**Background**

Schools that teach programming want a small robot that does a visible job on a table or a smooth floor. We sell class sets from a catalogue to teachers of pupils aged about 8 to 14. The product is a small two-wheeled robot with a bulldozer scoop and a controller that pupils program. We expect to sell 3,000 a year.

**Goals**

- Scoop up, lift and carry up to 50 g of small pieces, from toy bricks to steel nuts, and steer with them.
- Carry the load at least 15 mm clear of the floor.
- The scoop is at least 55 mm wide inside and holds pieces from 5 mm up.
- Drive at 0.2 m/s or more, and follow a printed line 20 mm wide.
- Run for 2 hours at an average of 1.5 W on household dry cells, 4.5 V nominal.
- Pupils change the cells without tools.
- The controller comes off by hand and also works alone on the desk from USB-C.

**Constraints**

- With the scoop down, the robot with its cables fits a storage tray compartment 170 mm long, 100 mm wide and 80 mm high.
- Mass with cells is below 200 g, so that a class set can be carried in one box.
- The controller keeps the contact pattern of our lesson cards: six clip rings with 3.5 mm holes on a 76.2 mm circle.
- The wheels accept 4.8 mm toy-brick pins and 3 mm pegs, so that pupils can build onto them.
- Edges and points are safe for children to EN 71-1.
- Works cost is at most 45 euros complete, tooling included over the first two years.

**Design reasoning**

**What 50 g on the nose does**

The payload weighs 0.49 N. With the scoop level, its middle lies 32 mm ahead of the lift axis and 36 mm below it, a radius of 48 mm. The worst moment comes when that radius is horizontal. For a load right at the lip the radius is 58 mm, so the load needs 0.49 × 0.058 = 0.028 N m. The moving scoop assembly, about 22 g, adds at most 0.22 × 0.048 = 0.011 N m. The lift must therefore hold 0.039 N m.

The load also hangs ahead of the front support and takes weight off the driven wheels. That governs steering.

**A circuit board as the chassis**

Motor drivers, line sensors and sockets need a board anyway. A moulded body under it, 83 × 77 × 2 mm in ABS, would add 13 g, a large mould and an assembly step. The cost aim rules it out, so the 1.6 mm FR4 board is the chassis. With the full 2.2 N of robot and payload on the nose roller, 52.5 mm ahead of the wheel axis, the 57 mm waist sees about 5 MPa.

The waist passes between the tyres with 1.5 mm to spare each side. Two line sensors sit under the board, 17 mm apart, so both see a 20 mm line when the robot is centred.

**Two wheels, driven back to back**

Each wheel has its own small metal gearmotor, 10 × 12 mm in section and 10 g. The common plastic gearmotor weighs about 30 g. Two of those would bring the robot from 175 to 215 g, over the limit.

On the cells the 150:1 gearbox gives 120 rpm. With 43 mm tyres that is π × 0.043 × 2 = 0.27 m/s; a 300:1 box would give half and miss the target. Rated torque of 0.03 N m gives 0.03 / 0.0215 = 1.4 N per wheel, 2.8 N together. This exceeds the loaded robot's weight, so the tyres slip before the motors are overloaded.

Both motors lie on one moulded bed, which keeps the shafts in line. A moulded bracket over each stands 0.25 mm clear of the board, so its two screws squeeze the motor instead of bottoming. The shafts run in the gearboxes' plain bushes and carry the wheels directly.

**A nose that slides in turns**

The front support is an HDPE barrel roller, 11 mm in diameter, snapped into an acetal fork. It rolls straight ahead and slides sideways in turns, hence the slippery plastic. A ball castor would turn more easily, but its cup packs with lint from classroom floors.

The price is steering under load. With the scoop floor raised 37 degrees, the payload lies 51 mm ahead of the roller and takes 0.49 × 51 / 52.5 = 0.48 N off the tyres. I estimate that turning then needs tyres with 5.7 times the roller's friction, and about 4 times with the scoop low. Rubber against HDPE is marginal there.

**One servo, one hinge**

Arms hinged above the wheel axis would put the level load 88 mm out and need 0.49 × 0.088 = 0.043 N m for the load alone. That is more than the 0.04 N m a 12 g micro servo is rated for at 4.5 V. I put the hinge 56.5 mm ahead of the wheel axis and 37.5 mm up, where the need is 0.039 N m and stall is 0.12 N m at 4.5 V. A second servo to tip the scoop would add cost and 12 g, so the scoop has one movement, which the firmware limits to 37 of the servo's 180 degrees.

The servo lies on its side and drives the left arm through a splined aluminium disc. The right arm turns on a shoulder screw with about 0.7 mm of side float, so the two sides do not bind.

**Scoop and bracket from flat sheet**

Scoop and servo bracket are 1.5 mm 5052 aluminium, laser cut and bent three times each. At 3,000 a year this saves two moulds. Both are tumbled and anodised black. The scoop is 65 mm wide inside, its slots are 3 mm wide and its five teeth have 1.2 mm tip radii. At 37 degrees its lowest point is 18 mm above the floor.

**Cells under the controller**

Three alkaline AAA cells are rated at 1.2 Ah, but at the 0.4 A needed here they give about 0.7 Ah at 1.2 V each. That is 3 × 1.2 × 0.7 = 2.5 Wh, or 1.7 hours at 1.5 W. AA cells would last longer but add about 35 g, giving 210 g. The bought holder lies over the motors on foam tape, and pegs on the motor brackets place it.

The controller stands above the cells on two 35 mm nylon posts at its front rings, held by two thumb screws. Posts at the rear rings as well would need 12 mm more chassis and four screws undone for every cell change. The cost of two posts is an overhang: a 3 N press on a main button pulls the two thumb screws with 3 × 37 / 2.7 = 41 N together. The reset key at the rear should be pinched between finger and thumb.

**How the pieces are made**

- **Boards:** etched, routed and reflowed, two layers for the chassis and four for the controller.
- **Hubs, motor bed and brackets:** moulded ABS, with draft and straight pull.
- **Fork and roller:** moulded acetal and HDPE. The fork's snap seats need two slides.
- **Tyres:** moulded natural rubber.
- **Posts, thumb screws and disc:** turned from bar, as their shapes are round. Of these, the disc's spline needs a broach.

Gearmotors, servo, cell holder, spacers, the other screws and connectors are bought.

**Wires**

Motor and link sockets stand behind the cell holder, within reach of fingers. The servo lead is wound round both posts to use up its length. One four-wire cable carries 3.3 V and data between the boards. It loops behind the controller and sets the height and the rear end of the robot.

**Building and servicing it**

1. Solder the chassis parts. Add bed, motors and brackets, screwed from below.
2. Fit fork and roller, then the wheels with their tyres.
3. Plug in the motors, fit the holder and cells, and plug the link cable into the chassis.
4. Fit spacers, then the bracket with its servo, then disc, scoop and pivot screw.
5. Fit posts, servo plug, controller and thumb screws, then plug the link cable into the controller.
6. Switch on, bring the scoop level and store that position in the chassis firmware, which counts the lift's stop from it.

To change cells, undo two thumb screws and lift the controller.

**Check against the brief**

- **Lift 50 g:** not shown. The 0.039 N m is just under the 0.04 rated at 4.5 V, but in use the cells average 3 × 1.2 = 3.6 V. The servo's rating there has to be worked out before release, and a stronger servo fitted if it falls short. Run-down cells are to be tested, and the servo must stay powered to hold the load. Level full, the scoop holds about 0.5 × 27.5 × 22 × 65 mm = 20 cm³, so 50 g means dense pieces such as steel nuts; hollow bricks fill it well before that.
- **Scoop up:** to be tested, as pieces must climb the 1.5 mm edge of the floor.
- **Steer with 50 g:** missed. I expect sure steering to about 35 g; above that it depends on the floor. The roller must give way to a ball castor that turns on small rollers, in a cup that opens for clearing lint. I still have to work out how these fit the 12.9 mm between floor and board, with no more than 1 / 5.7 of the tyres' friction, and less on the lighter lithium cells. Steering with 50 g is then to be tested, on lithium cells if they are chosen.
- **15 mm clearance:** met, 18 mm at 37 degrees.
- **Scoop width and smallest piece:** met, 65 mm inside and 3 mm slots.
- **Speed:** met by calculation at 4.5 V, 0.27 m/s; to be tested on run-down cells. Below about 4.5 × 0.2 / 0.27 = 3.3 V it is missed, so a quicker gearbox must be worked out.
- **Line following:** to be tested.
- **2 hours:** missed by calculation, 1.7 hours; to be tested, as AAA cells sag at the 1.5 A peak. Lithium AAA cells would last, but cost schools more and take about 12 g off the tyres. Fresh, they give up to 3 × 1.8 = 5.4 V, and whether the 4.8 V servo stands that must be checked. Will the buyer accept them, or the shorter run?
- **Cells without tools:** met, with two thumb screws.
- **Controller off by hand:** met, two thumb screws and one plug.
- **Ring pattern:** met, six 3.5 mm holes on a circle of 2 × 38.1 = 76.2 mm.
- **Alone from USB-C:** the socket is there; working from it is to be tested.
- **Tray:** met, about 149 × 85 × 69 mm over the cable.
- **Mass:** about 175 g estimated; to be weighed.
- **Pins and pegs:** sockets of 4.9 and 3.0 mm at the narrowest; the fit is to be tested, as a 3 mm peg has no play there.
- **EN 71-1:** to be tested.
- **45 euros:** not costed. Parts, assembly and tooling, spread over 6,000 robots, must be added up before release. The board as chassis, the bent sheet and the single servo serve it.

The scoop cannot tip forward, so a load is taken out by hand. Past about 90 degrees it would fall towards the controller, where steel nuts can short live contacts. A level-full scoop, 22 mm high at the back and 27.5 mm deep, starts to spill over its back sooner: the tangent is 22 / 27.5 = 0.8, which is 39 degrees. The chassis firmware therefore stops the lift at 37 degrees, whatever a pupil's program asks. It counts from the level position, which is set for each robot at the works. Whether a heaped scoop keeps its pieces at 37 degrees is to be tested.

I have yet to put the castor into the model that follows, and this holds up its release. So do the servo's rating, the quicker gearbox, the costing and the buyer's answer on the cells, which are still alkaline in the model.

design.py (build123d, millimetres) builds the pieces and their assembly, and ends with product, the parts list, where each made piece names the folder of its shop programs. Its other words: bodies: what moves as one, the first standing still; joins: how the copies of a body hold; joints: a tree, each at 0 in the pose drawn; couples: gears, screws, belts and cables; rolls: how it runs on the floor; cables: drawn only; order: each copy with the way it comes from, and how far; show: about six seconds of the product at work; along: threaded on before the wire is fixed; yearly: how many are made in a year; spec: the ratings, loads, sizes and flows of such a product; drives: what moves each axis; tools: tool points with their payload; tolerances: datums, sizes and fits that matter, by piece. Part 1 of 2:

FILE: design.py
"""Two-wheeled classroom robot with a loader bucket. X runs rearward from the wheel axis; the robot's left is -Y."""
from math import acos, cos, degrees, radians, sin, sqrt, tan

from build123d import *


UP = (Align.CENTER, Align.CENTER, Align.MIN)
DOWN = (Align.CENTER, Align.CENTER, Align.MAX)
SIDES = (-1, 1)
DRAFT, ROOT_R, EDGE = 1, 0.4, 0.3  # mould draft in degrees; blend at the root of a moulded wall; chamfer on turned pieces
PITCH = 2.54  # pin headers and sockets
PH_PITCH = 2  # JST PH and Grove
M3_CLEAR, M2_CLEAR, TAPPING_CLEAR, TAPPING_PILOT = 3.4, 2.2, 2.6, 1.75
PEG_D, PEG_L, PEG_HOLE = 2, 1.4, 2.15  # moulded pegs that locate a piece on the chassis

# Wheels
TYRE_D, TYRE_W, TYRE_STRETCH, TYRE_SHOULDER = 43, 9, 0.4, 1
TREAD_BLOCKS, TREAD_DEPTH, TREAD_GROOVE, TREAD_SLANT = 30, 0.8, 1, 28
RIM_D, RIM_BORE, BEAD_H, BEAD_W = 36.6, 31, 0.6, 2.4
SOCKET_CIRCLE, SOCKET_PROUD = 20, 1
SOCKETS = ((7.5, 4.9), (5.7, 3))  # outside and bore: for 4.8 toy-brick pins, and for 3 mm pegs
BOSS_D, SPOKE_W, TIE_W, SLIT_W = 6.6, 1.7, 1.3, 1
TIE, WINDOW_R, ARC_W, ARC_GAP = ((11, 1.9), (16.2, 3.2)), 0.4, 1.5, 32
AXLE_Z, TRACK, WHEEL_POSE = TYRE_D / 2, 69, 7

# N20 gearmotors and their brackets
MOTOR_W, MOTOR_H, GEARBOX_L, CAN_L, CAP_L, MOTOR_Y = 10, 12, 9, 13.5, 1.5, 28
SHAFT_D, SHAFT_FLAT, SHAFT_L, SHAFT_ROUND = 3, 2.5, 9.3, 1.2
SHAFT_PLAY, SHAFT_GRIP, CRUSH_ANGLE, CRUSH_W = 0.05, 0.1, 100, 0.2  # the hub's bore, and its crush ribs
PLATE_T, MID_PLATE, TERMINAL_Y, TERMINAL_L = 0.8, 4.2, 3.5, 2
BED_T, BED_PEG_Y, BED_RIB, BED_RIB_H, CHOCKS_Y = 1, 12, 1.15, 1.5, (7.5, 17)
SADDLE_Y, SADDLE_L, SADDLE_WALL, SADDLE_WEB, SADDLE_SCREW_X = 20.5, 16, 1.5, 1.2, 10
SADDLE_PEGS, COLUMN_D, SCREW_BOSS_D, SCREW_BOSS_H = ((-14, 0), (14, 2)), 2.8, 4.8, 6.5  # the rear peg is offset, so that the bracket fits one way only
CLAMP_GAP = 0.25  # under the bracket's feet, so that its screws squeeze the motor
BAY_W, BAY_H = MOTOR_W + 0.2, BED_T + MOTOR_H - CLAMP_GAP
SADDLE_H = BAY_H + SADDLE_WALL

# Chassis board
BOARD_T = 1.6
DECK = AXLE_Z - MOTOR_H / 2 - BED_T
KEEL = DECK - BOARD_T
NOSE_X, NOSE_Y, WING_Y, WING_X, WAIST_Y = -59, 18.5, 38.5, -23.5, 28.5
TAIL_X = 24
SPACER_X, SPACER_Y, SPACER_L, SPACER_AF, SPACER_STUD = -43.5, 26, 15, 4.7, 6
HEADER_AT = (-30.3, -35.4)
LAMP_X, LAMP_Y, LAMP_LEG = -46.8, 18, 1.6
KEY_AT = (-38.8, -31.5, -45)
SONAR_AT = (-37.5, 0)
BATTERY_SOCKET_AT = (-24.5, 15, 90)
REAR_ROW = 20.5  # the sockets stand behind the cell holder, where fingers reach their plugs
MOTOR_SOCKETS_AT = ((REAR_ROW, -4.5, 90), (REAR_ROW, 4.5, 90))
LINK_SOCKET_AT = (REAR_ROW, 15.5, 90)
SWITCH_AT = (21.3, -15, 90)
LINE_SENSORS_AT = ((-37, -8.5, 0), (-37, 8.5, 0))
SENSOR_LEGS = [(a * 1.4, b * PITCH / 2) for a, b in ((-1, 1), (-1, -1), (1, -1), (1, 1))]
GLOW_AT = ((-27, -27), (19.5, -24), (19.5, 24), (-27, 27))  # RGB lamps underneath
RECEIVER_AT = (-54, 0, 90)
PIN_HOLE, PH_HOLE, LAMP_HOLE = 1, 0.75, 0.9

# Nose roller
ROLLER_X, ROLLER_D, ROLLER_END_D, ROLLER_L, STUB_D, STUB_L = -52.5, 11, 7, 21, 3, 3.2
ROLLER_BAND, ROLLER_RIB = 3.4, 1.8
FORK_L, FORK_BASE, CHEEK_T, CHEEK_H, CHEEK_R, FORK_PLAY, FORK_THROAT = 8.4, 1.5, 3, 10.2, 1.5, 0.3, 2
SEAT_W, JAW_SLIT, JAW_ROOT = 1.8, 1.1, 2
FORK_SCREW_X, FORK_SCREW_Y, FORK_PEG_X, FORK_PEG_Y = 7.5, 7.5, 3.5, 12

# Cell holder for three AAA cells
HOLDER_X, HOLDER_L, HOLDER_W, HOLDER_H, HOLDER_WALL, HOLDER_FLOOR = -2.5, 52, 37.5, 12, 1.5, 1.2
CELL_D, CELL_L, CELL_PITCH, STRIP_T, EYELET_T, EYELET_D = 10.3, 44.3, 12, 0.3, 0.5, 2.4
LIP_FROM, LIP_TO, LIP_RISE, EYELET_DISH, DISH_DEPTH = 8, 20, 3.1, 7.5, 0.4
TAPE_T, TAPE_PROUD, HOLDER_PEG_L = 0.5, 0.2, 1  # the tape stands above the brackets' webs, so that the holder is pressed onto it
SADDLE_Z = DECK + CLAMP_GAP
HOLDER_Z = SADDLE_Z + SADDLE_H + TAPE_T
CELL_Z = HOLDER_FLOOR + CELL_D / 2
HOLDER_IN = HOLDER_L / 2 - HOLDER_WALL
CONTACT_Y = HOLDER_IN - STRIP_T - EYELET_T
SPRING_L, SPRING_WIRE, SPRING_TURNS = 2 * CONTACT_Y - CELL_L, 0.5, 4
TAG_DROP, LEAD_Y = 3, HOLDER_IN - STRIP_T - 0.55

# Controller: clamped by its two front rings on two posts, it overhangs the cells
STAR_R, TIP_R, BAY_R, RING_HOLE = 38.1, 4.6, 24, 3.5
TAB_X, NOTCH_X, NOTCH_W, NOTCHES_Y = -31, -25.8, 2.4, (-12.9, -4.3, 4.3, 12.9)  # two Jacdac tabs and a guard between them
GUARD_BEVEL = 1.6
USB_X, USB_W, USB_H, USB_L, USB_SINK = 24, 8.94, 3.16, 7.3, 1.5  # USB Type-C, mid-mount
STRIP_AT, STRIP_PINS, STRIP_H = (-17.4, 0), 15, 2.2
GROVE_AT = ((16.8, 22, -30), (16.8, -22, -150))
BUTTONS_AT = ((6.5, 27, 45), (6.5, -27, 45))
RESET_AT, SOUNDER_AT, CELL_SOCKET_AT = (27, -10, 90), (0, -15.5, 0), (-9.4, -24.6, -30)
MATRIX_X, MATRIX_PITCH, RGB_X, RGB_PITCH = 7.2, 4.1, -7.5, 5.1
POST_D, POST_L, POST_LEAD, POST_THREAD, POST_DRILLED = 6, 35, 0.2, 8.5, 11
POST_X, POST_Y = -STAR_R * cos(radians(30)), STAR_R / 2
STAR_Z = DECK + POST_L
THUMB_D, THUMB_ROOT, THUMB_H, THUMB_FLUTES, THUMB_EDGE = 10, 9.4, 7, 36, 0.5
THUMB_STUD, THUMB_TIP, THUMB_NECK, THUMB_RELIEF = 8, 0.4, 2.3, 1.5

# Micro servo: Z along its output, X toward its motor
SERVO_L, SERVO_W, SERVO_WALL, SERVO_FOOT_Y = 22.5, 12.2, 0.9, 1
SERVO_SEAM, SERVO_DECK, SERVO_TOP, SERVO_DOME, SERVO_TIP = 4.5, 15, 21.5, 25.5, 29
FLANGE_L, FLANGE_T, FLANGE_HOLES = 4.3, 2.3, 27.8
SERVO_MID = (SERVO_L - SERVO_W) / 2
GEAR_SPAN, FAST_MESH, SLOW_MESH = 5.5, (0.2, 10, 45), (0.25, 10, 34)  # module, pinion, wheel
SPLINE_D, SPLINE_ROOT, SPLINE_TEETH, SPLINE_L = 4.8, 4.4, 20, 3
CASE_SCREWS = [(SERVO_MID + a * (SERVO_L / 2 - 1.2), b * (SERVO_W / 2 - 1.2)) for a in SIDES for b in SIDES]
DISC_D, DISC_T, DISC_BEVEL, DISC_HUB_D, DISC_H, DISC_FILLET = 19, 3, 0.8, 8, 5, 0.4
RUN_OUT_D, RUN_OUT_W = 5, 0.5

# Loader: 1.5 sheet, bent on a radius of one thickness
SHEET, BEND_R = 1.5, 1.5
BEND_OUT = BEND_R + SHEET
LIFT_X, LIFT_Z, LIFT_POSE, LIFT_TRAVEL = -56.5, 37.5, 37, 37  # the firmware stops the lift here, before a full bucket spills over its back
SHELF_Z = DECK + SPACER_L
DISC_Y = SERVO_FOOT_Y - SERVO_TIP + SPLINE_L - DISC_H
TAB_Y = SERVO_FOOT_Y - SERVO_DECK
SERVO_TAB_W, SERVO_TAB_H, RELIEF_W = 4.5, 13, 1.5
SHELF_FRONT, SHELF_REAR, SHELF_LEFT, LUG_Y = -5, 17.5, -21, -5
EAR_Y, EAR_R, EAR_REAR, EAR_SHOULDER, CLINCH_HOLE, CLINCH_H = 32.7, 6.3, 7.3, 3.5, 4.2, 1.5
SHELF_SLOTS_Y, SHELF_SLOT_X, SHELF_SLOT_L = (7, 16, 24), 3.5, 10
SHOULDER_D, SHOULDER_L, PIVOT_HOLE = 3.95, 3, 4.2  # the right arm floats 0.7 each way on the shoulder
BUCKET_W, BUCKET_DROP, LIP_X, HEEL_X, BACK_W, BACK_TOP = 68, LIFT_Z, -45, -19, 61, -14
BUCKET_Y = DISC_Y - SHEET + BUCKET_W / 2
ARM_ANGLE, ARM_W, ARM_PITCH, ARM_HOLE, ARM_NOSE, DRIVE_HOLE = 15, 11, 7, 3.2, 4.8, 5
KNEE_X, THROAT = -24.7, (-26.4, -13.5)
TEETH, TOOTH_PITCH, TOOTH_W, TOOTH_L = 5, 10, 6.5, 4.8
SLOTS, SLOT_PITCH, SLOT_W, FLOOR_SLOT, BACK_SLOT = 8, 7.5, 3, (-40.5, -24), (-32.5, -17)
DISC_POSE = ARM_ANGLE - LIFT_POSE

# Plugs and wires
GROVE_H, GROVE_FLOOR, GROVE_PLUG_TOP, PH_H, PH_FLOOR, PH_PLUG_TOP = 8, 1.5, 10.5, 6, 1.2, 8
HEADER_BASE, SERVO_PLUG_H, CONTACT_GRIP = 2.5, 14, 0.06
WIRE_D, LINK_WIRE_D, MOTOR_WIRE_D, CRIMP_DEPTH = 1.1, 1.3, 0.8, 2


def row(count, pitch):
    """Evenly spaced places about zero."""
    return [(k - (count - 1) / 2) * pitch for k in range(count)]


def polar(r, angle):
    return r * cos(radians(angle)), r * sin(radians(angle))


def rounded_outline(*corners):
    """A face through corners (x, y) or (x, y, radius)."""
    with BuildSketch() as outline:
        Polygon(*[c[:2] for c in corners], align=None)
        for x, y, radius in (c for c in corners if len(c) == 3):
            fillet(outline.vertices().sort_by_distance((x, y, 0))[0], radius)
    face = outline.face()
    return face if face.normal_at().Z > 0 else -face


def bend_section(centre, start):
    """A quarter bend of the sheet about centre, from the angle start."""
    with BuildSketch() as section:
        with Locations(Location(centre, start)):
            Circle(BEND_OUT)
            Circle(BEND_R, mode=Mode.SUBTRACT)
            Rectangle(BEND_OUT, BEND_OUT, align=Align.MIN, mode=Mode.INTERSECT)
    return section.sketch


def d_section(diameter, over_flat):
    with BuildSketch() as section:
        Circle(diameter / 2)
        with Locations((over_flat - diameter / 2, 0)):
            Rectangle(diameter, diameter, align=(Align.MIN, Align.CENTER), mode=Mode.SUBTRACT)
    return section.sketch


def serration(root_d, tip_d, teeth, turn=0):
    """Corners of a ring of V teeth."""
    return [polar((root_d if k % 2 else tip_d) / 2, turn + 180 * k / teeth) for k in range(2 * teeth)]


def gear_section(module, teeth, turn):
    """20 degree involute teeth, the first of them at the angle turn."""
    pitch_r = module * teeth / 2
    base_r, root_r, tip_r = pitch_r * cos(radians(20)), pitch_r - 1.25 * module, pitch_r + module
    involute = lambda r: degrees(tan(acos(base_r / r)) - acos(base_r / r))
    half = lambda r: 84 / teeth + involute(pitch_r) - involute(max(r, base_r))
    radii = (root_r, pitch_r, tip_r)
    with BuildSketch() as section:
        with BuildLine():
            for k in range(teeth):
                at = turn + 360 * k / teeth
                rise, fall = ([polar(r, at + way * half(r)) for r in radii] for way in SIDES)
                ThreePointArc(*rise)
                Line(rise[2], fall[2])
                ThreePointArc(*fall)
                Line(fall[0], polar(root_r, at + 360 / teeth - half(root_r)))
        make_face()
    return section.sketch


def revolved(*corners):
    """A solid of revolution about Z through corners (r, z) or (r, z, radius)."""
    with BuildPart() as solid:
        revolve(Plane.XZ * rounded_outline(*corners), Axis.Z)
    return solid.part


# ---------------------------------------------------------------- loader

def arm_point(along, across=0):
    """A place on the arm, from the lift axis toward the bucket, with the bucket level."""
    c, s = polar(1, ARM_ANGLE)
    return -along * c - across * s, -along * s + across * c


def bucket_side(driven):
    """Side plate and arm above the bend, about the lift axis. The driven arm is longer, for the disc's screws."""
    foot, nose = -BUCKET_DROP + BEND_OUT, -ARM_NOSE if driven else 0
    edge = lambda x, across: (x, x * tan(radians(ARM_ANGLE)) + across / cos(radians(ARM_ANGLE)))
    with BuildSketch() as side:
        add(rounded_outline((LIP_X, foot), (HEEL_X, foot), (*edge(HEEL_X, -ARM_W / 2), 1.5), arm_point(nose, -ARM_W / 2),
                            arm_point(nose, ARM_W / 2), (*edge(KNEE_X, ARM_W / 2), 1.5), (*THROAT, 2)))
        with Locations(arm_point(nose)):
            Circle(ARM_W / 2)
        with Locations(*[arm_point(k * ARM_PITCH) for k in ((-1, 1, 2, 3) if driven else (1, 2, 3))]):
            Circle(ARM_HOLE / 2, mode=Mode.SUBTRACT)
        Circle((DRIVE_HOLE if driven else PIVOT_HOLE) / 2, mode=Mode.SUBTRACT)
    return side.sketch


def bucket_floor():
    half = BUCKET_W / 2 - BEND_OUT
    teeth = [corner for y in row(TEETH, -TOOTH_PITCH)
             for corner in ((LIP_X, y + TOOTH_W / 2, 1), (LIP_X - TOOTH_L, y, 1.2), (LIP_X, y - TOOTH_W / 2, 1))]
    with BuildSketch() as floor:
        add(rounded_outline((LIP_X, -half), (HEEL_X, -half), (HEEL_X, half), (LIP_X, half), *teeth))
        with Locations((sum(FLOOR_SLOT) / 2, 0)), GridLocations(0, SLOT_PITCH, 1, SLOTS):
            SlotOverall(FLOOR_SLOT[1] - FLOOR_SLOT[0], SLOT_W, mode=Mode.SUBTRACT)
    return floor.sketch


def bucket_back():
    """The back wall above its bend, in Y and Z."""
    foot, half = -BUCKET_DROP + BEND_OUT, BACK_W / 2
    with BuildSketch() as back:
        add(rounded_outline((-half, foot), (half, foot), (half, BACK_TOP, 1.5), (-half, BACK_TOP, 1.5)))
        with Locations((0, sum(BACK_SLOT) / 2)), GridLocations(SLOT_PITCH, 0, SLOTS, 1):
            SlotOverall(BACK_SLOT[1] - BACK_SLOT[0], SLOT_W, rotation=90, mode=Mode.SUBTRACT)
    return back.sketch


def make_bucket():
    foot, half = -BUCKET_DROP + BEND_OUT, BUCKET_W / 2
    with BuildPart() as bucket:
        extrude(Plane.XY.offset(-BUCKET_DROP) * bucket_floor(), SHEET)
        for side, start in ((-1, 180), (1, 270)):
            extrude(Plane.YZ.offset(LIP_X) * bend_section((side * (half - BEND_OUT), foot), start), HEEL_X - LIP_X)
            extrude(Plane.XZ.offset(-side * half) * bucket_side(driven=side < 0), SHEET, dir=(0, -side, 0))
        extrude(Plane.XZ * bend_section((HEEL_X, foot), 270), BACK_W / 2, both=True)
        extrude(Plane.YZ.offset(HEEL_X + BEND_R) * bucket_back(), SHEET)
    return bucket.part


SERVO_HOLES_X = [SERVO_MID + side * FLANGE_HOLES / 2 for side in SIDES]
SHELF_HOLES = [(SPACER_X - LIFT_X, side * SPACER_Y) for side in SIDES]
PIVOT_H = LIFT_Z - SHELF_Z


def bracket_shelf():
    """The flat part of the servo bracket; X counts from the lift axis."""
    (front, rear), w = SERVO_HOLES_X, SERVO_TAB_W / 2
    tab_root, ear_root, (lug_x, lug_y), lug_r = TAB_Y + BEND_OUT, EAR_Y - BEND_OUT, SHELF_HOLES[0], 3.5
    with BuildSketch() as shelf:
        add(rounded_outline((front - w, tab_root), (front + w, tab_root), (SHELF_FRONT, tab_root), (SHELF_FRONT, SHELF_LEFT, 2),
                            (lug_x - lug_r, SHELF_LEFT, 1), (lug_x - lug_r, lug_y), (rear - w - RELIEF_W, lug_y), (rear - w - RELIEF_W, tab_root),
                            (rear + w, tab_root), (rear + w, LUG_Y, 2), (SHELF_REAR, LUG_Y, 1), (SHELF_REAR, ear_root + 0.5, 2),
                            (EAR_REAR + RELIEF_W, ear_root + 0.5, 1), (EAR_REAR + RELIEF_W, ear_root - 0.5), (EAR_REAR, ear_root - 0.5), (EAR_REAR, ear_root),
                            (-EAR_R, ear_root), (-EAR_R, ear_root - 1), (SHELF_FRONT, ear_root - 2.5, 1), (SHELF_FRONT, LUG_Y, 1), (front - w, LUG_Y, 2)))
        with Locations((lug_x, lug_y)):
            Circle(lug_r)
        with Locations((SHELF_FRONT - RELIEF_W / 2, tab_root), (rear - w - RELIEF_W / 2, tab_root), (EAR_REAR + RELIEF_W / 2, ear_root)):
            SlotCenterToCenter(1, RELIEF_W, rotation=90, mode=Mode.SUBTRACT)
        with Locations(*[(SHELF_SLOT_X, y) for y in SHELF_SLOTS_Y]):
            SlotOverall(SHELF_SLOT_L, SLOT_W, mode=Mode.SUBTRACT)
        with Locations(*SHELF_HOLES):
            Circle(M3_CLEAR / 2, mode=Mode.SUBTRACT)
    return shelf.sketch


def bracket_ear():
    """The idle ear above its bend, in X and Z."""
    crown = 58
    with BuildSketch() as ear:
        add(rounded_outline((-EAR_R, BEND_OUT), (EAR_REAR, BEND_OUT), (EAR_REAR, PIVOT_H + EAR_SHOULDER - 0.7, 1),
                            tuple(Vector(0, PIVOT_H) + polar(EAR_R, crown))[:2], (-EAR_R, PIVOT_H)))
        with Locations((0, PIVOT_H)):
            Circle(EAR_R)
        with Locations((0, BEND_OUT)):
            Rectangle(2 * EAR_REAR, EAR_R, align=(Align.CENTER, Align.MAX), mode=Mode.SUBTRACT)
    return ear.sketch


def bracket_tab(x):
    w = SERVO_TAB_W / 2
    return rounded_outline((x - w, BEND_OUT), (x + w, BEND_OUT), (x + w, SERVO_TAB_H, 1.5), (x - w, SERVO_TAB_H, 1.5))


def make_servo_bracket():
    with BuildPart() as bracket:
        extrude(bracket_shelf(), SHEET)
        extrude(Plane.YZ.offset(-EAR_R) * bend_section((EAR_Y - BEND_OUT, BEND_OUT), 270), EAR_R + EAR_REAR)
        extrude(Plane.XZ.offset(-EAR_Y) * bracket_ear(), SHEET)
        with Locations(Plane.XZ.offset(-EAR_Y)), Locations((0, PIVOT_H)):
            Cylinder(CLINCH_HOLE / 2, SHEET, align=UP, mode=Mode.SUBTRACT)
        for x in SERVO_HOLES_X:
            extrude(Plane.YZ.offset(x) * bend_section((TAB_Y + BEND_OUT, BEND_OUT), 180), SERVO_TAB_W / 2, both=True)
            extrude(Plane.XZ.offset(-TAB_Y) * bracket_tab(x), -SHEET)
            with Locations(Plane.XZ.offset(-TAB_Y)), Locations((x, PIVOT_H)):
                Cylinder(2 / 2, SHEET, align=DOWN, mode=Mode.SUBTRACT)  # tapped M2
    return bracket.part


def disc_spline():
    """Socket for the 20-tooth, 4.8 spline of a micro servo."""
    return serration(SPLINE_ROOT + 0.04, SPLINE_D + 0.04, SPLINE_TEETH)


def make_coupling_disc():
    """Z = 0 bears on the arm; the hub points to -Z. The spline's tip seats on the web, and the broach runs out in a groove before it."""
    r, hub, web = DISC_D / 2, DISC_HUB_D / 2, DISC_H - SPLINE_L
    with BuildPart() as disc:
        add(revolved((M2_CLEAR / 2, 0), (r - EDGE, 0), (r, -EDGE), (r, DISC_BEVEL - DISC_T), (r - DISC_BEVEL, -DISC_T), (hub, -DISC_T, DISC_FILLET),
                     (hub, EDGE - DISC_H), (hub - EDGE, -DISC_H), (SPLINE_ROOT / 2 + EDGE, -DISC_H), (SPLINE_ROOT / 2, EDGE - DISC_H),
                     (SPLINE_ROOT / 2, -web - RUN_OUT_W), (RUN_OUT_D / 2, -web - RUN_OUT_W), (RUN_OUT_D / 2, -web), (M2_CLEAR / 2, -web)))
        with BuildSketch(Plane.XY.offset(-DISC_H)):
            Polygon(*disc_spline(), align=None)
        extrude(amount=SPLINE_L, mode=Mode.SUBTRACT)
        with PolarLocations(ARM_PITCH, 4):
            Hole(3 / 2)  # M3
    return disc.part


# ---------------------------------------------------------------- running gear

def rim_profile(shrink=0):
    """The tyre's seat from the outer face to the inner one, as (r, z)."""
    r, lean = RIM_D / 2 - shrink, (TYRE_W - BEAD_W) / 2 * tan(radians(DRAFT))
    upper = [(r, TYRE_W / 2), (r + lean, BEAD_W / 2), (r + BEAD_H - 0.05, BEAD_W / 4)]
    return [*upper, (r + BEAD_H, 0), *[(a, -b) for a, b in reversed(upper)]]


def hub_windows():
    """The openings between boss, spokes, sockets, ties and rim."""
    with BuildSketch() as windows:
        Circle(RIM_BORE / 2)
        Circle(BOSS_D / 2, mode=Mode.SUBTRACT)
        for (outside, _), start in zip(SOCKETS, (90, 150)):
            with PolarLocations(SOCKET_CIRCLE / 2, 3, start):
                Circle(outside / 2, mode=Mode.SUBTRACT)
        with PolarLocations(0, 6, 90):
            Rectangle(SOCKET_CIRCLE / 2, SPOKE_W, align=(Align.MIN, Align.CENTER), mode=Mode.SUBTRACT)
            for side in SIDES:
                inner, outer = (Vector(x, side * y) for x, y in TIE)
                SlotCenterPoint((inner + outer) / 2, outer, TIE_W, mode=Mode.SUBTRACT)
        fillet([v for v in windows.vertices() if abs(v.X) > 0.01 and abs(v.Y) > 0.01], WINDOW_R)
    return windows.faces()


def crush_ribs():
    """Two V ribs in the hub's bore, which squeeze the shaft and set it against the flat."""
    crest = (SHAFT_D - SHAFT_GRIP) / 2
    with BuildSketch() as ribs:
        with Locations(*[Location((0, 0), side * CRUSH_ANGLE) for side in SIDES]):
            Polygon((crest - CRUSH_W / 2, 0), (crest + CRUSH_W, -1.5 * CRUSH_W), (crest + CRUSH_W, 1.5 * CRUSH_W), align=None)
        Circle(crest, mode=Mode.SUBTRACT)
    return ribs.sketch


def make_wheel_hub():
    """Parted at Z = 0, with draft both ways; +Z faces outward."""
    half, slope, bore_r = TYRE_W / 2, tan(radians(DRAFT)), RIM_BORE / 2
    top, stop = half + SOCKET_PROUD, MOTOR_Y + SHAFT_ROUND - TRACK / 2
    with BuildPart() as hub:
        add(revolved(*rim_profile(), (0, -half), (0, half)))
        with BuildSketch(Plane.XY.offset(half)):  # the web stands proud of the rim, and each pair of ties ends in an arc on it
            Circle(bore_r + ARC_W)
            with PolarLocations(0, 6):
                Polygon((0, 0), polar(RIM_D, -ARC_GAP / 2), polar(RIM_D, ARC_GAP / 2), align=None, mode=Mode.SUBTRACT)
            Circle(bore_r - 1)
        extrude(amount=SOCKET_PROUD, taper=3 * DRAFT)
        for window in hub_windows():
            for way in SIDES:
                extrude(window, top + 1, dir=(0, 0, way), taper=-DRAFT * 0.6, mode=Mode.SUBTRACT)
        for (_, inside), start in zip(SOCKETS, (90, 150)):
            with PolarLocations(SOCKET_CIRCLE / 2, 3, start):
                add(revolved((0, -top), (inside / 2 + top * slope, -top), (inside / 2, 0), (inside / 2 + top * slope, top), (0, top)), mode=Mode.SUBTRACT)
        with BuildSketch(Plane.XY.offset(-half)):  # a collar stops the hub at the end of the shaft's flat
            Circle(BOSS_D / 2 - 0.5)
        extrude(amount=-stop - half + EDGE, dir=(0, 0, -1), taper=3 * DRAFT)
        extrude(d_section(SHAFT_D + SHAFT_PLAY, SHAFT_FLAT + SHAFT_PLAY / 2), TYRE_W, both=True, mode=Mode.SUBTRACT)  # 3 mm D-shaft, 0 / -0.05
        extrude(crush_ribs(), EDGE - stop, dir=(0, 0, -1))
        with Locations((0, 0, stop - EDGE)):
            Cone(SHAFT_D / 2 + EDGE, SHAFT_D / 2 + EDGE - 1, 1, align=UP, mode=Mode.SUBTRACT)
        with BuildSketch(Plane.YZ):  # the slit lets the boss open like a C-spring on the shaft; the flat carries the torque
            w = SLIT_W / 2
            Polygon((w, 0), (w + 0.1, TYRE_W), (-w - 0.1, TYRE_W), (-w, 0), (-w - 0.1, -TYRE_W), (w + 0.1, -TYRE_W), align=None)
        extrude(amount=-BOSS_D / 2 - 0.5, mode=Mode.SUBTRACT)
    return hub.part


def make_tyre():
    """The bore is as moulded, 2 % under the rim; the tread is as fitted"""
    r, half, g = TYRE_D / 2, TYRE_W / 2, TREAD_GROOVE / 2
    with BuildPart() as tyre:
        add(revolved(*rim_profile(TYRE_STRETCH), (r - TYRE_SHOULDER, -half), (r, TYRE_SHOULDER - half), (r, -g), (r - TREAD_DEPTH, -g),
                     (r - TREAD_DEPTH, g), (r, g), (r, half - TYRE_SHOULDER), (r - TYRE_SHOULDER, half)))
        for side in SIDES:  # two staggered rows of slanted grooves
            run = half * tan(radians(TREAD_SLANT)) / 2
            groove = rounded_outline((run - g, 0), (run + g, 0), (g - run, side * half), (-g - run, side * half))
            cutter = extrude(Plane.YZ.offset(r - TREAD_DEPTH + 0.05) * groove, 2 * TREAD_DEPTH, mode=Mode.PRIVATE)
            with PolarLocations(0, TREAD_BLOCKS, side * 90 / TREAD_BLOCKS):
                add(cutter, mode=Mode.SUBTRACT)
    return tyre.part


def screw_boss(height):
    """A drafted boss for a 2.2 tapping screw, standing on Z = 0."""
    r = SCREW_BOSS_D / 2
    return revolved((0, 0), (r + 0.05, 0), (r + 0.05 - height * tan(radians(DRAFT)), height), (0, height))


def screw_pilot():
    """The hole in a boss, with its lead-in at Z = 0."""
    r = TAPPING_PILOT / 2
    return revolved((0, 0), (r + EDGE, 0), (r, EDGE), (r, SCREW_BOSS_H), (0, SCREW_BOSS_H))


def wall_roots(part):
    """The edges where walls and bosses rise from a base plate."""
    return [edge for root in part.faces().filter_by(Plane.XY).sort_by(Axis.Z)[1].inner_wires() for edge in root.edges()]


def peg(length=PEG_L):
    """A locating peg on Z = 0, with draft and a lead-in."""
    r = PEG_D / 2
    tip = r - length * tan(radians(DRAFT))
    return revolved((0, 0), (r, 0), (tip, length - EDGE), (tip - EDGE, length), (0, length))


def saddle_block():
    """The bracket's outside, before the motor's bay is cut. Its ends lean 3 degrees."""
    top = BAY_W + 2 * SADDLE_WALL
    with BuildPart() as block:
        with BuildSketch():
            Rectangle(top + 2 * SADDLE_H * tan(radians(DRAFT)), SADDLE_L)
        with BuildSketch(Plane.XY.offset(SADDLE_H)):
            Rectangle(top, SADDLE_L - 2 * SADDLE_H * tan(radians(3)))
        loft(ruled=True)
    return block.part


def make_motor_bracket():
    """A cap that clamps gearbox and can onto the motor bed, and carries the taped cell holder, which its web backs. Z = 0 is under its feet"""
    top, column_x, slope = SADDLE_H + TAPE_T - TAPE_PROUD, HOLDER_X - CELL_PITCH, tan(radians(DRAFT * 0.6))
    with BuildPart() as bracket:
        with BuildSketch():
            RectangleRounded(2 * SADDLE_PEGS[1][0] + PEG_D + 3, SCREW_BOSS_D + 3, 1.5)
        extrude(amount=SADDLE_WALL, taper=DRAFT)
        with BuildSketch():
            with Locations((column_x, 0)):
                Rectangle(SADDLE_SCREW_X + 1.2 - column_x, SADDLE_WEB + 2 * top * slope, align=(Align.MIN, Align.CENTER))
        extrude(amount=top, taper=DRAFT * 0.6)
        with Locations((column_x, 0)):  # a column under the front cell, with a peg for a mounting hole of the holder
            Cone(COLUMN_D / 2 + top * slope, COLUMN_D / 2, top, align=UP)
            with Locations((0, 0, top)):
                add(peg(HOLDER_PEG_L))
        with GridLocations(2 * SADDLE_SCREW_X, 0, 2, 1):
            add(screw_boss(SCREW_BOSS_H + SADDLE_WEB))
            add(screw_pilot(), mode=Mode.SUBTRACT)
        fillet(wall_roots(bracket), EDGE)
        add(saddle_block())
        with BuildSketch(Plane.XY.offset(SADDLE_H)):  # the web leaves the roof free for the tape
            Rectangle(BAY_W + 2 * SADDLE_WALL - 0.4, SADDLE_L)
        extrude(amount=TAPE_T, taper=-3 * DRAFT, mode=Mode.SUBTRACT)
        with BuildSketch(Plane.XY.offset(BAY_H)):
            Rectangle(BAY_W, SADDLE_L + 2)
        extrude(amount=BAY_H, dir=(0, 0, -1), taper=-DRAFT * 0.6, mode=Mode.SUBTRACT)
        chamfer([e for e in bracket.edges().group_by(Axis.Z)[0].filter_by(Axis.Y) if abs(e.center().X) < BAY_W / 2 + EDGE], EDGE)
        fillet(bracket.edges().filter_by_position(Axis.Z, BAY_H - 0.01, BAY_H + 0.01).filter_by(Axis.Y), EDGE / 3)
        with Locations(*[Location(at, (180, 0, 0)) for at in SADDLE_PEGS]):
            add(peg(PEG_L + CLAMP_GAP))
    return bracket.part


def make_motor_bed():
    """The rigid seat of both gearmotors, which keeps their shafts in line. Z = 0 lies on the chassis"""
    key_y, key_l, chock_w = MOTOR_Y - (PLATE_T + MID_PLATE) / 2, MID_PLATE - PLATE_T - 0.15, 2.8
    with BuildPart() as bed:
        with BuildSketch():
            RectangleRounded(BAY_W, 2 * MOTOR_Y, 0.5)
        extrude(amount=BED_T, taper=DRAFT)
        with BuildSketch(Plane.XY.offset(BED_T)):  # keys that enter between the front plates of each gearbox
            with GridLocations(MOTOR_W - BED_RIB + 0.15, 2 * key_y, 2, 2):
                Rectangle(BED_RIB, key_l)
        extrude(amount=BED_RIB_H, taper=DRAFT * 0.6)
        chamfer(bed.edges().group_by(Axis.Z)[-1].filter_by(Axis.X), EDGE)
        with BuildSketch(Plane.XY.offset(BED_T)):  # chocks under the round side of each can
            for y in CHOCKS_Y:
                with GridLocations(MOTOR_W - chock_w, 2 * y, 2, 2):
                    Rectangle(chock_w, BED_RIB)
        chocks = extrude(amount=BED_RIB_H, taper=DRAFT, mode=Mode.PRIVATE)
        add(chocks - Pos(0, 0, BED_T + MOTOR_H / 2) * Cylinder(MOTOR_H / 2 + 0.03, 2 * MOTOR_Y, rotation=(90, 0, 0), mode=Mode.PRIVATE))
        with Locations(*[Location((0, side * BED_PEG_Y), (180, 0, 0)) for side in SIDES]):
            add(peg())
    return bed.part


FORK_AXLE, FORK_IN = KEEL - ROLLER_D / 2, ROLLER_L / 2 + FORK_PLAY


def fork_keyhole():
    """In X and Z: a stub axle bears on a rigid seat, and the two halves of the cheek snap over it."""
    t, lead = FORK_THROAT / 2, FORK_AXLE + STUB_D / 2
    mouth = t + (CHEEK_H - lead) * tan(radians(25))
    with BuildSketch() as keyhole:
        with Locations((0, FORK_AXLE)):
            Circle(STUB_D / 2 + 0.1)
        Polygon((-t, FORK_AXLE), (t, FORK_AXLE), (t, lead), (mouth, CHEEK_H), (-mouth, CHEEK_H), (-t, lead), align=None)
        with Locations((0, (JAW_ROOT + FORK_AXLE) / 2)), GridLocations(SEAT_W + JAW_SLIT, 0, 2, 1):
            SlotOverall(FORK_AXLE - JAW_ROOT, JAW_SLIT, rotation=90)
    return keyhole.sketch


def make_roller_fork():
    """Z = 0 lies against the chassis; the cheeks point to +Z."""
    with BuildPart() as fork:
        front, rear, w = -FORK_L / 2 - 0.7, FORK_SCREW_X + SCREW_BOSS_D / 2 + 0.6, FORK_IN + CHEEK_T + 0.7
        extrude(rounded_outline((front, -w, 1), (rear, -w, 4), (rear, w, 4), (front, w, 1)), FORK_BASE, taper=DRAFT)
        with BuildSketch():
            with GridLocations(0, 2 * FORK_IN + CHEEK_T, 1, 2):
                Rectangle(FORK_L, CHEEK_T)
        extrude(amount=CHEEK_H, taper=DRAFT * 0.6)
        fillet(fork.edges().group_by(Axis.Z)[-1].filter_by(Axis.Y), CHEEK_R)
        extrude(Plane.XZ * fork_keyhole(), ROLLER_L, both=True, mode=Mode.SUBTRACT)
        with Locations((FORK_SCREW_X, 0)), GridLocations(0, 2 * FORK_SCREW_Y, 1, 2):
            add(screw_boss(SCREW_BOSS_H))
            add(screw_pilot(), mode=Mode.SUBTRACT)
        fillet(wall_roots(fork), ROOT_R)
        with Locations(*[Location((FORK_PEG_X, side * FORK_PEG_Y), (180, 0, 0)) for side in SIDES]):
            add(peg())
    return fork.part


def make_roller():
    """A barrel about X, parted at Z = 0 and cored out to four ribs on each side of the band that it runs on."""
    half, end, stub = ROLLER_L / 2, ROLLER_L / 2 + STUB_L, STUB_D / 2
    lean, pocket_l = (ROLLER_END_D - STUB_D) / 2 * tan(radians(DRAFT)), half - ROLLER_BAND / 2 - ROLLER_RIB
    with BuildPart() as roller:
        with BuildSketch():
            with BuildLine():
                ThreePointArc((lean - half, ROLLER_END_D / 2), (0, ROLLER_D / 2), (half - lean, ROLLER_END_D / 2))
                Polyline((half - lean, ROLLER_END_D / 2), (half, stub), (end - EDGE, stub), (end, stub - EDGE), (end, 0),
                         (-end, 0), (-end, stub - EDGE), (EDGE - end, stub), (-half, stub), (lean - half, ROLLER_END_D / 2))
            make_face()
        revolve(axis=Axis.X)
        for side in SIDES:
            with BuildSketch(Plane.XY.offset(side * ROLLER_RIB / 2)):
                with GridLocations(ROLLER_BAND + pocket_l, ROLLER_RIB + ROLLER_D / 2, 2, 2):
                    RectangleRounded(pocket_l, ROLLER_D / 2, ROOT_R)
            extrude(amount=ROLLER_D / 2, dir=(0, 0, side), taper=-DRAFT, mode=Mode.SUBTRACT)
    return roller.part


# ---------------------------------------------------------------- boards, posts and thumb screws

def on_board(at, x, y):
    """A place in a part's own frame, on its board."""
    return tuple((Location(at[:2], at[2]) * Pos(x, y)).position)[:2]


POSTS = [(POST_X, side * POST_Y) for side in SIDES]
SPACERS = [(SPACER_X, side * SPACER_Y) for side in SIDES]
SADDLE_SCREWS = [(a * SADDLE_SCREW_X, b * SADDLE_Y) for b in SIDES for a in SIDES]
FORK_SCREWS = [(ROLLER_X + FORK_SCREW_X, side * FORK_SCREW_Y) for side in SIDES]
PEGS = [(x, side * SADDLE_Y + y) for side in SIDES for x, y in SADDLE_PEGS] + [(x, side * y) for side in SIDES for x, y in ((0, BED_PEG_Y), (ROLLER_X + FORK_PEG_X, FORK_PEG_Y))]
HEADER_PINS = [(HEADER_AT[0] + x, HEADER_AT[1] + y) for x in row(3, PITCH) for y in row(2, PITCH)]
RINGS = [polar(STAR_R, 30 + 60 * k) for k in range(6)]


def chassis_outline():
    left = [(NOSE_X, -NOSE_Y, 5), (NOSE_X + WING_Y - NOSE_Y, -WING_Y, 5), (WING_X, -WING_Y, 2), (WING_X, -WAIST_Y, 1.5), (TAIL_X, -WAIST_Y, 4)]
    return rounded_outline(*left, *[(x, -y, r) for x, y, r in reversed(left)])


def make_chassis_board():
    holes = {M3_CLEAR: POSTS + SPACERS, TAPPING_CLEAR: SADDLE_SCREWS + FORK_SCREWS, PEG_HOLE: PEGS,
             PIN_HOLE: HEADER_PINS + [(SONAR_AT[0], y) for y in row(4, PITCH)],
             LAMP_HOLE: [(LAMP_X, side * LAMP_Y + y) for side in SIDES for y in row(2, PITCH)] + [on_board(at, *leg) for at in LINE_SENSORS_AT for leg in SENSOR_LEGS],
             PH_HOLE: [on_board(at, x, 0) for at in (BATTERY_SOCKET_AT, *MOTOR_SOCKETS_AT) for x in row(2, PH_PITCH)]
             + [on_board(LINK_SOCKET_AT, x, 0) for x in row(4, PH_PITCH)]}
    with BuildPart() as board:
        extrude(chassis_outline(), BOARD_T)
        for diameter, places in holes.items():
            with Locations(*places):
                Hole(diameter / 2)
    return board.part


def controller_outline():
    """Six round tips joined by hollow arcs, with edge tabs in front and a bay for the USB socket behind."""
    bay = STAR_R * cos(radians(30)) + sqrt((BAY_R + TIP_R) ** 2 - (STAR_R / 2) ** 2)
    share = TIP_R / (TIP_R + BAY_R)
    touch = [Vector(ring) * (1 - share) + Vector(polar(bay, 30 + 60 * k + 30 * side)) * share for k, ring in enumerate(RINGS) for side in SIDES]
    with BuildSketch() as star:
        Polygon(*[tuple(p)[:2] for p in touch], align=None)
        with PolarLocations(bay, 6):
            Circle(BAY_R, mode=Mode.SUBTRACT)
        with Locations(*RINGS):
            Circle(TIP_R)
        with Locations((TAB_X, 0)):
            Rectangle(4, 2 * NOTCHES_Y[-1], align=(Align.MIN, Align.CENTER))
            Rectangle(8, 2 * NOTCHES_Y[-1], align=(Align.MAX, Align.CENTER), mode=Mode.SUBTRACT)
        with Locations(*[(NOTCH_X - 7, y) for y in NOTCHES_Y]):
            SlotOverall(14, NOTCH_W, mode=Mode.SUBTRACT)
        with Locations((USB_X + USB_L, 0)):
            RectangleRounded(2 * USB_L + 0.4, USB_W + 0.4, 0.5, mode=Mode.SUBTRACT)
        fillet([v for v in star.vertices() if abs(v.X - TAB_X) < 0.01 and NOTCHES_Y[-2] < abs(v.Y) < NOTCHES_Y[-1]], 1)
        chamfer([v for v in star.vertices() if abs(v.X - TAB_X) < 0.01 and abs(v.Y) < NOTCHES_Y[-2]], GUARD_BEVEL)
    return star.face()


def make_controller_board():
    with BuildPart() as board:
        extrude(controller_outline(), BOARD_T)
        with Locations(*RINGS):
            Hole(RING_HOLE / 2)
    return board.part


def make_post():
    r, core = POST_D / 2, 2.5 / 2  # tapped M3 from both ends
    end = [(0, POST_DRILLED + core / tan(radians(59))), (core, POST_DRILLED), (core, POST_THREAD), (1.5, POST_THREAD), (1.5, POST_LEAD), (1.5 + POST_LEAD, 0), (r - EDGE, 0), (r, EDGE)]
    with BuildPart() as post:
        add(revolved(*end, *[(a, POST_L - z) for a, z in reversed(end)]))
    return post.part


def thumb_knurl():
    """Section of the straight-knurled brass rod."""
    return serration(THUMB_ROOT, THUMB_D, THUMB_FLUTES)


def make_thumb_screw():
    r = THUMB_D / 2 + 0.05
    with BuildPart() as screw:
        add(revolved((0, -THUMB_STUD), (1.5 - THUMB_TIP, -THUMB_STUD), (1.5, THUMB_TIP - THUMB_STUD), (1.5, -THUMB_RELIEF),  # M3
                     (THUMB_NECK / 2, -THUMB_RELIEF), (THUMB_NECK / 2, 0), (r - THUMB_EDGE, 0), (r, THUMB_EDGE), (r, THUMB_H - THUMB_EDGE), (r - THUMB_EDGE, THUMB_H), (0, THUMB_H)))
        with BuildSketch():
            Polygon(*thumb_knurl(), align=None)
        extrude(amount=THUMB_STUD, both=True, mode=Mode.INTERSECT)
    return screw.part


# ---------------------------------------------------------------- bought: fasteners

def make_cross_screw(d, length, head_d, head_h, collar_d=0, shoulder=(0, 0), pointed=False):
    """A pan head with a cross recess, with or without a collar and a shoulder."""
    r, neck = head_d / 2, max(d, shoulder[0]) / 2
    tip = [(0, -length), (0.2, -length), (d / 2, 0.8 * d - length)] if pointed else [(0, -length), (0.38 * d, -length), (d / 2, 0.12 * d - length)]
    step = [(d / 2, -shoulder[1]), (neck, -shoulder[1])] if shoulder[1] else []
    collar = [(collar_d / 2, 0), (collar_d / 2, 0.6, 0.25), (r, 0.6)] if collar_d else [(r, 0)]
    with BuildPart() as recess:
        with Locations((0, 0, head_h)):
            Cone(0.12 * d, 0.58 * d, 0.75 * head_h, align=DOWN)
        with BuildSketch():
            Rectangle(head_d, 0.24 * d)
            Rectangle(0.24 * d, head_d)
            Rectangle(0.46 * d, 0.46 * d, rotation=45)
        extrude(amount=head_h, mode=Mode.INTERSECT)
    with BuildPart() as screw:
        add(revolved(*tip, *step, (neck, 0), *collar, (r, head_h, 0.55 * head_h), (0, head_h)))
        add(recess.part, mode=Mode.SUBTRACT)
    return screw.part


def make_nut(d, flats, height):
    r, bevel = flats / 2, 0.06 * flats
    with BuildPart() as nut:  # ISO 4032
        with BuildSketch():
            RegularPolygon(r, 6, major_radius=False)
        extrude(amount=height)
        add(revolved((d / 2, 0), (r, 0), (1.2 * r, bevel), (1.2 * r, height - bevel), (r, height), (d / 2, height)), mode=Mode.INTERSECT)
    return nut.part


def make_press_nut():
    with BuildPart() as nut:
        add(revolved((1.5, -0.9), (CLINCH_HOLE / 2, -0.9), (CLINCH_HOLE / 2, 0), (3.15, 0), (3.15, CLINCH_H), (1.5, CLINCH_H)))
    return nut.part


def make_spacer():
    with BuildPart() as spacer:
        with BuildSketch():
            RegularPolygon(SPACER_AF / 2, 6, major_radius=False)
        extrude(amount=SPACER_L)
        add(revolved((0, 0), (0, -SPACER_STUD), (1.15, -SPACER_STUD), (1.5, 0.35 - SPACER_STUD), (1.5, 0)))
        with Locations((0, 0, SPACER_L)):
            Cylinder(1.5, 7, align=DOWN, mode=Mode.SUBTRACT)
    return spacer.part


# ---------------------------------------------------------------- bought: N20 gearmotor, its face at Z = 0

GEARBOX_PILLARS = [(-3, -4), (3, 4)]
GEARBOX_PINS = [(-1.6, 3.3), (1.6, -3.3)]


def make_gearbox_frame():
    with BuildPart() as frame:
        for top in (0, -MID_PLATE, PLATE_T - GEARBOX_L):
            with BuildSketch(Plane.XY.offset(top)):
                RectangleRounded(MOTOR_W, MOTOR_H, 0.6)
            extrude(amount=-PLATE_T)
        with Locations(*GEARBOX_PILLARS):
            Cylinder(1, GEARBOX_L, align=DOWN)
        Cylinder(3.9 / 2, 0.6, align=UP)
        with Locations((0, 0, -MID_PLATE - PLATE_T)):
            Cylinder(SHAFT_D / 2 + 0.03, GEARBOX_L, align=UP, mode=Mode.SUBTRACT)
        with GridLocations(0, 9, 1, 2):
            Cylinder(1.6 / 2, PLATE_T, align=DOWN, mode=Mode.SUBTRACT)  # M1.6
        with Locations(*GEARBOX_PILLARS):  # the front plate is screwed to the pillars
            add(make_cross_screw(1.4, PLATE_T, 2.4, 0.7))
    return frame.part


def make_gearbox_slow_gears():
    """The cluster between the front plates, without its teeth"""
    with BuildPart() as gears:
        with Locations((*GEARBOX_PINS[0], -MID_PLATE)):
            Cylinder(1, MID_PLATE - PLATE_T, align=UP)
            Cylinder(2.05, 0.9, align=UP)
    return gears.part


def make_gearbox_fast_gears():
    """Motor pinion and first clusters between the rear plates, without their teeth"""
    gap = GEARBOX_L - MID_PLATE - 2 * PLATE_T
    with BuildPart() as gears:
        with Locations((0, 0, PLATE_T - GEARBOX_L)):
            with Locations(*GEARBOX_PINS):
                Cylinder(1, gap, align=UP)
                with Locations((0, 0, 0.2)):
                    Cylinder(2.5, 0.8, align=UP)
            Cylinder(1.25, 1.2, align=UP)
            with Locations((0, 0, 1.6)):
                Cylinder(2.75, 1, align=UP)
    return gears.part


def make_motor_shaft():
    with BuildPart() as shaft:
        extrude(d_section(SHAFT_D, SHAFT_FLAT), SHAFT_L)
        with Locations((0, 0, SHAFT_ROUND)):
            Cylinder(SHAFT_D / 2, SHAFT_ROUND + MID_PLATE + PLATE_T, align=DOWN)
        with Locations((0, 0, -PLATE_T - 0.05)):
            Cylinder(2.6, 2.2, align=DOWN)  # output wheel
    return shaft.part


def flat_can(diameter, flats):
    with BuildSketch() as section:
        Circle(diameter / 2)
        Rectangle(flats, diameter, mode=Mode.INTERSECT)
    return section.sketch


def make_motor_can():
    with BuildPart() as can:
        extrude(Plane.XY.offset(-GEARBOX_L) * flat_can(MOTOR_H, MOTOR_W), -CAN_L)
    return can.part


def make_brush_cap():
    end = -GEARBOX_L - CAN_L - CAP_L
    with BuildPart() as cap:
        extrude(Plane.XY.offset(end) * flat_can(MOTOR_H, MOTOR_W), CAP_L)
        with Locations((0, 0, end)):
            Cylinder(2.5, 1, align=DOWN)
            with GridLocations(0, 2 * TERMINAL_Y, 1, 2):
                Box(1.5, 0.3, TERMINAL_L, align=DOWN)
    return cap.part

# ---------------------------------------------------------------- bought: micro servo, its foot at Z = 0

def servo_shell(bottom, top, room):
    """A length of the case, hollow between the two heights of room, with a screw boss in each corner."""
    with BuildPart() as shell:
        with BuildSketch(Plane.XY.offset(bottom)):
            with Locations((SERVO_MID, 0)):
                RectangleRounded(SERVO_L, SERVO_W, 0.6)
        extrude(amount=top - bottom)
        with BuildSketch(Plane.XY.offset(room[0])):
            with Locations((SERVO_MID, 0)):
                Rectangle(SERVO_L - 2 * SERVO_WALL, SERVO_W - 2 * SERVO_WALL)
            with Locations(*CASE_SCREWS):
                Circle(1, mode=Mode.SUBTRACT)
        extrude(amount=room[1] - room[0], mode=Mode.SUBTRACT)
        with Locations(*CASE_SCREWS):
            Cylinder(0.5, SERVO_DECK + 3, align=UP, mode=Mode.SUBTRACT)
    return shell.part


def make_servo_foot():
    with BuildPart() as foot:
        add(servo_shell(0, SERVO_SEAM, (SERVO_WALL, SERVO_SEAM)))
        with Locations((-SERVO_W / 2, 0, 2)):  # way out for the lead
            Box(3, 3 * WIRE_D + 0.5, SERVO_SEAM, align=UP, mode=Mode.SUBTRACT)
        with Locations(*CASE_SCREWS):
            Cylinder(0.85, 0.7, align=UP, mode=Mode.SUBTRACT)
    return foot.part


def make_servo_case():
    with BuildPart() as case:
        add(servo_shell(SERVO_SEAM, SERVO_DECK, (SERVO_SEAM, SERVO_DECK - 1)))
        for x, diameter in ((0, 1.26), (GEAR_SPAN, 0.8), (2 * GEAR_SPAN, 3)):
            with Locations((x, 0)):
                Hole(diameter / 2)
    return case.part


def make_servo_cover():
    with BuildPart() as cover:
        with BuildSketch(Plane.XY.offset(SERVO_DECK)):
            with Locations((SERVO_MID, 0)):
                Rectangle(SERVO_L + 2 * FLANGE_L, SERVO_W)
                Rectangle(SERVO_L - 1, SERVO_W, mode=Mode.SUBTRACT)
            with Locations(*[(x, 0) for x in SERVO_HOLES_X]):
                Circle(M2_CLEAR / 2, mode=Mode.SUBTRACT)
            with Locations((SERVO_MID, 0)), GridLocations(SERVO_L + 2 * FLANGE_L, 0, 2, 1):
                Rectangle(2, 1.1, mode=Mode.SUBTRACT)
        extrude(amount=FLANGE_T)
        ends = cover.edges().filter_by(Axis.Y).group_by(Axis.Z)[-1].group_by(Axis.X)
        fillet(ends[0] + ends[-1], 0.8)
        add(servo_shell(SERVO_DECK, SERVO_TOP, (SERVO_DECK, SERVO_TOP - SERVO_WALL)))
        for wall, bottom, mode in ((0, SERVO_TOP, Mode.ADD), (SERVO_WALL, SERVO_TOP - SERVO_WALL, Mode.SUBTRACT)):
            with BuildSketch(Plane.XY.offset(bottom)):  # domes over the output wheel and its pinion
                Circle(SERVO_W / 2 - 0.2 - wall)
                with Locations((GEAR_SPAN / 2, 0)):
                    SlotCenterToCenter(GEAR_SPAN, 5.6 - 2 * wall)
            extrude(amount=SERVO_DOME - wall - bottom, mode=mode)
        Hole(SPLINE_D / 2 + 0.04)
    return cover.part


def make_servo_case_screw():
    with BuildPart() as screw:
        add(revolved((0, 0.1), (0.8, 0.1), (0.8, 0.7), (0.5, 0.7), (0.5, SERVO_DECK + 2.5), (0, SERVO_DECK + 2.5)))
    return screw.part


def make_servo_motor():
    with BuildPart() as motor:
        extrude(Plane.XY.offset(2) * flat_can(10, 8), SERVO_DECK - 3)
        Hole(0.43)
    return motor.part


def make_servo_rotor():
    with BuildPart() as rotor:
        with Locations((0, 0, 2.1)):
            Cylinder(0.4, SERVO_DECK - 2, align=UP)
        extrude(Plane.XY.offset(SERVO_DECK - 0.95) * gear_section(*FAST_MESH[:2], 180), 2.4)
    return rotor.part


def make_servo_pot():
    with BuildPart() as pot:
        with BuildSketch(Plane.XY.offset(SERVO_DECK - 1)) as section:
            Rectangle(9.4, SERVO_W - 2 * SERVO_WALL)
            chamfer(section.vertices(), 2)
        extrude(amount=-4)
        Hole(0.63)
        with Locations((3.2, 0, 2)), GridLocations(0, 2.5, 1, 3):  # legs down to the board
            Box(0.3, 0.8, SERVO_DECK - 7, align=UP)
    return pot.part


def make_servo_board():
    with BuildPart() as board:
        with BuildSketch(Plane.XY.offset(SERVO_WALL)) as section:
            with Locations((SERVO_MID, 0)):
                Rectangle(SERVO_L - 2 * SERVO_WALL - 0.4, SERVO_W - 2 * SERVO_WALL - 0.4)
            chamfer(section.vertices(), 2)
        extrude(amount=2 - SERVO_WALL)
        with Locations((0.5, 0, 2)):
            Box(3.9, 4.9, 1.5, align=UP)  # amplifier and bridge
    return board.part


def make_servo_pin():
    with BuildPart() as pin:
        with Locations((0, 0, SERVO_DECK - 1)):
            Cylinder(0.4, SERVO_DOME - SERVO_WALL - SERVO_DECK + 1, align=UP)
    return pin.part


def make_servo_gear(wheel, pinion, levels, turns, bore):
    """A compound gear: its wheel lies between the first two levels, its pinion between the last two."""
    with BuildPart() as gear:
        extrude(Plane.XY.offset(levels[0]) * gear_section(wheel[0], wheel[2], turns[0] + 180 / wheel[2]), levels[1] - levels[0])
        extrude(Plane.XY.offset(levels[1]) * gear_section(*pinion[:2], turns[1]), levels[2] - levels[1])
        Hole(bore / 2)
    return gear.part


def make_servo_output():
    """Output wheel, spline and the potentiometer's shaft."""
    seat = SERVO_TIP - SPLINE_L
    with BuildPart() as output:
        extrude(Plane.XY.offset(20) * gear_section(SLOW_MESH[0], SLOW_MESH[2], 180 / SLOW_MESH[2]), SERVO_DOME - SERVO_WALL - 20.05)
        add(revolved((0, SERVO_DECK - 4.5), (0.6, SERVO_DECK - 4.5), (0.6, 21), (SPLINE_D / 2, 21), (SPLINE_D / 2, seat - 0.2), (0, seat - 0.2)))
        with BuildSketch(Plane.XY.offset(seat - 0.2)):
            Polygon(*serration(SPLINE_ROOT, SPLINE_D - 0.01, SPLINE_TEETH, DISC_POSE), align=None)
        extrude(amount=SPLINE_L + 0.2)
        with Locations((0, 0, SERVO_TIP)):
            Cylinder(2 / 2, 5, align=DOWN, mode=Mode.SUBTRACT)  # M2
    return output.part


# ---------------------------------------------------------------- bought: cells and their holder

CELLS_X = row(3, CELL_PITCH)
PLUS_SIDES = (-1, 1, -1)
TAGS = ((CELLS_X[0], -1), (CELLS_X[2], 1))


def make_cell():
    r, shoulder = CELL_D / 2, CELL_L - 1.2  # IEC LR03
    with BuildPart() as cell:
        add(revolved((0, 0), (r, 0, 0.5), (r, shoulder, 0.5), (1.85, shoulder), (1.85, CELL_L), (0, CELL_L)))
    return cell.part


def make_cell_holder():
    w = HOLDER_W / 2
    with BuildPart() as holder:
        extrude(Plane.XZ * rounded_outline((-w, 0), (w, 0), (w, HOLDER_H, 3.5), (-w, HOLDER_H, 3.5)), HOLDER_L / 2, both=True)
        fillet([e for end in holder.faces().filter_by(Plane.XZ) for e in end.edges() if e.center().Z > 0], 0.6)
        with BuildSketch(Plane.YZ):  # the long walls are low, but for two lips that hold each cell
            with Locations((0, CELL_Z - 1)):
                Rectangle(2 * HOLDER_IN, HOLDER_H, align=(Align.CENTER, Align.MIN))
            with Locations((0, CELL_Z + LIP_RISE)), GridLocations(LIP_FROM + LIP_TO, 0, 2, 1):
                RectangleRounded(LIP_TO - LIP_FROM, HOLDER_H, 0.8, align=(Align.CENTER, Align.MAX), mode=Mode.SUBTRACT)
        extrude(amount=w, both=True, mode=Mode.SUBTRACT)
        with Locations(Plane.XZ), Locations(*[(x, CELL_Z) for x in CELLS_X]):
            with Locations((0, 0.2)):
                Cylinder(CELL_D / 2 + 0.2, 2 * HOLDER_IN, mode=Mode.SUBTRACT)
            Hole(EYELET_D / 2)
        for side in SIDES:  # room for the contact strips
            with Locations((0, side * (HOLDER_IN - 1), HOLDER_FLOOR)):
                Box(HOLDER_W - 2 * HOLDER_WALL, 2, HOLDER_H, align=UP, mode=Mode.SUBTRACT)
            with Locations(Plane.XZ.offset(side * HOLDER_L / 2)):
                with Locations(*[(x, CELL_Z) for x in CELLS_X]):  # the eyelets lie in dishes
                    Cylinder(EYELET_DISH / 2, 2 * DISH_DEPTH, mode=Mode.SUBTRACT)
                with Locations((side * CELL_PITCH, HOLDER_H - 2.2)), GridLocations(3.6, 0, 2, 1):  # spare holes for leads
                    Cylinder(0.8, 2 * HOLDER_WALL, mode=Mode.SUBTRACT)
        for x, side in TAGS:
            with Locations((x, side * LEAD_Y)):  # the leads leave through the floor
                Cylinder(0.65, HOLDER_FLOOR, align=UP, mode=Mode.SUBTRACT)
        with GridLocations(2 * CELL_PITCH, 2 * SADDLE_Y, 2, 2):  # mounting holes
            Cylinder(TAPPING_CLEAR / 2 - 0.1, CELL_Z, align=UP, mode=Mode.SUBTRACT)
    return holder.part


def make_eyelet():
    """Z = 0 is the inside of the holder's wall, +Z points outward."""
    seat = HOLDER_WALL - DISH_DEPTH
    with BuildPart() as eyelet:
        add(revolved((0.8, -STRIP_T - EYELET_T), (2.5, -STRIP_T - EYELET_T), (2.5, -STRIP_T), (EYELET_D / 2, -STRIP_T),
                     (EYELET_D / 2, seat), (2.3, seat), (2.3, seat + 0.45, 0.3), (0.8, seat + 0.45, 0.3)))
        with Locations((0, 0, seat)), PolarLocations(2.3, 6):
            Cylinder(0.5, 1, align=UP, mode=Mode.SUBTRACT)
    return eyelet.part


def make_contact_strip(reach, holes):
    with BuildPart() as strip:
        with BuildSketch():
            with Locations((reach / 2, 0)):
                SlotCenterToCenter(reach, 4)
            with Locations(*[(x, 0) for x in holes]):
                Circle(EYELET_D / 2, mode=Mode.SUBTRACT)
        extrude(amount=-STRIP_T)
    return strip.part


def make_cell_spring():
    """A conical coil as fitted, its small end on the cell; free, it is twice as long."""
    with BuildPart() as spring:
        with BuildLine():
            coil = Helix(SPRING_L / SPRING_TURNS, SPRING_L - SPRING_WIRE + 0.2, 0.9, (0, 0, SPRING_WIRE / 2 - 0.1), cone_angle=24)
        with BuildSketch(Plane(coil @ 0, z_dir=coil % 0)):
            Circle(SPRING_WIRE / 2)
        sweep(is_frenet=True)
        with Locations((0, 0, -0.12)):  # the flat last turn
            Cylinder(1.2, SPRING_WIRE + 0.05, align=UP)
    return spring.part


def make_tape():
    with BuildPart() as tape:
        Box(MOTOR_H, SADDLE_L - 2, TAPE_T, align=UP)
    return tape.part
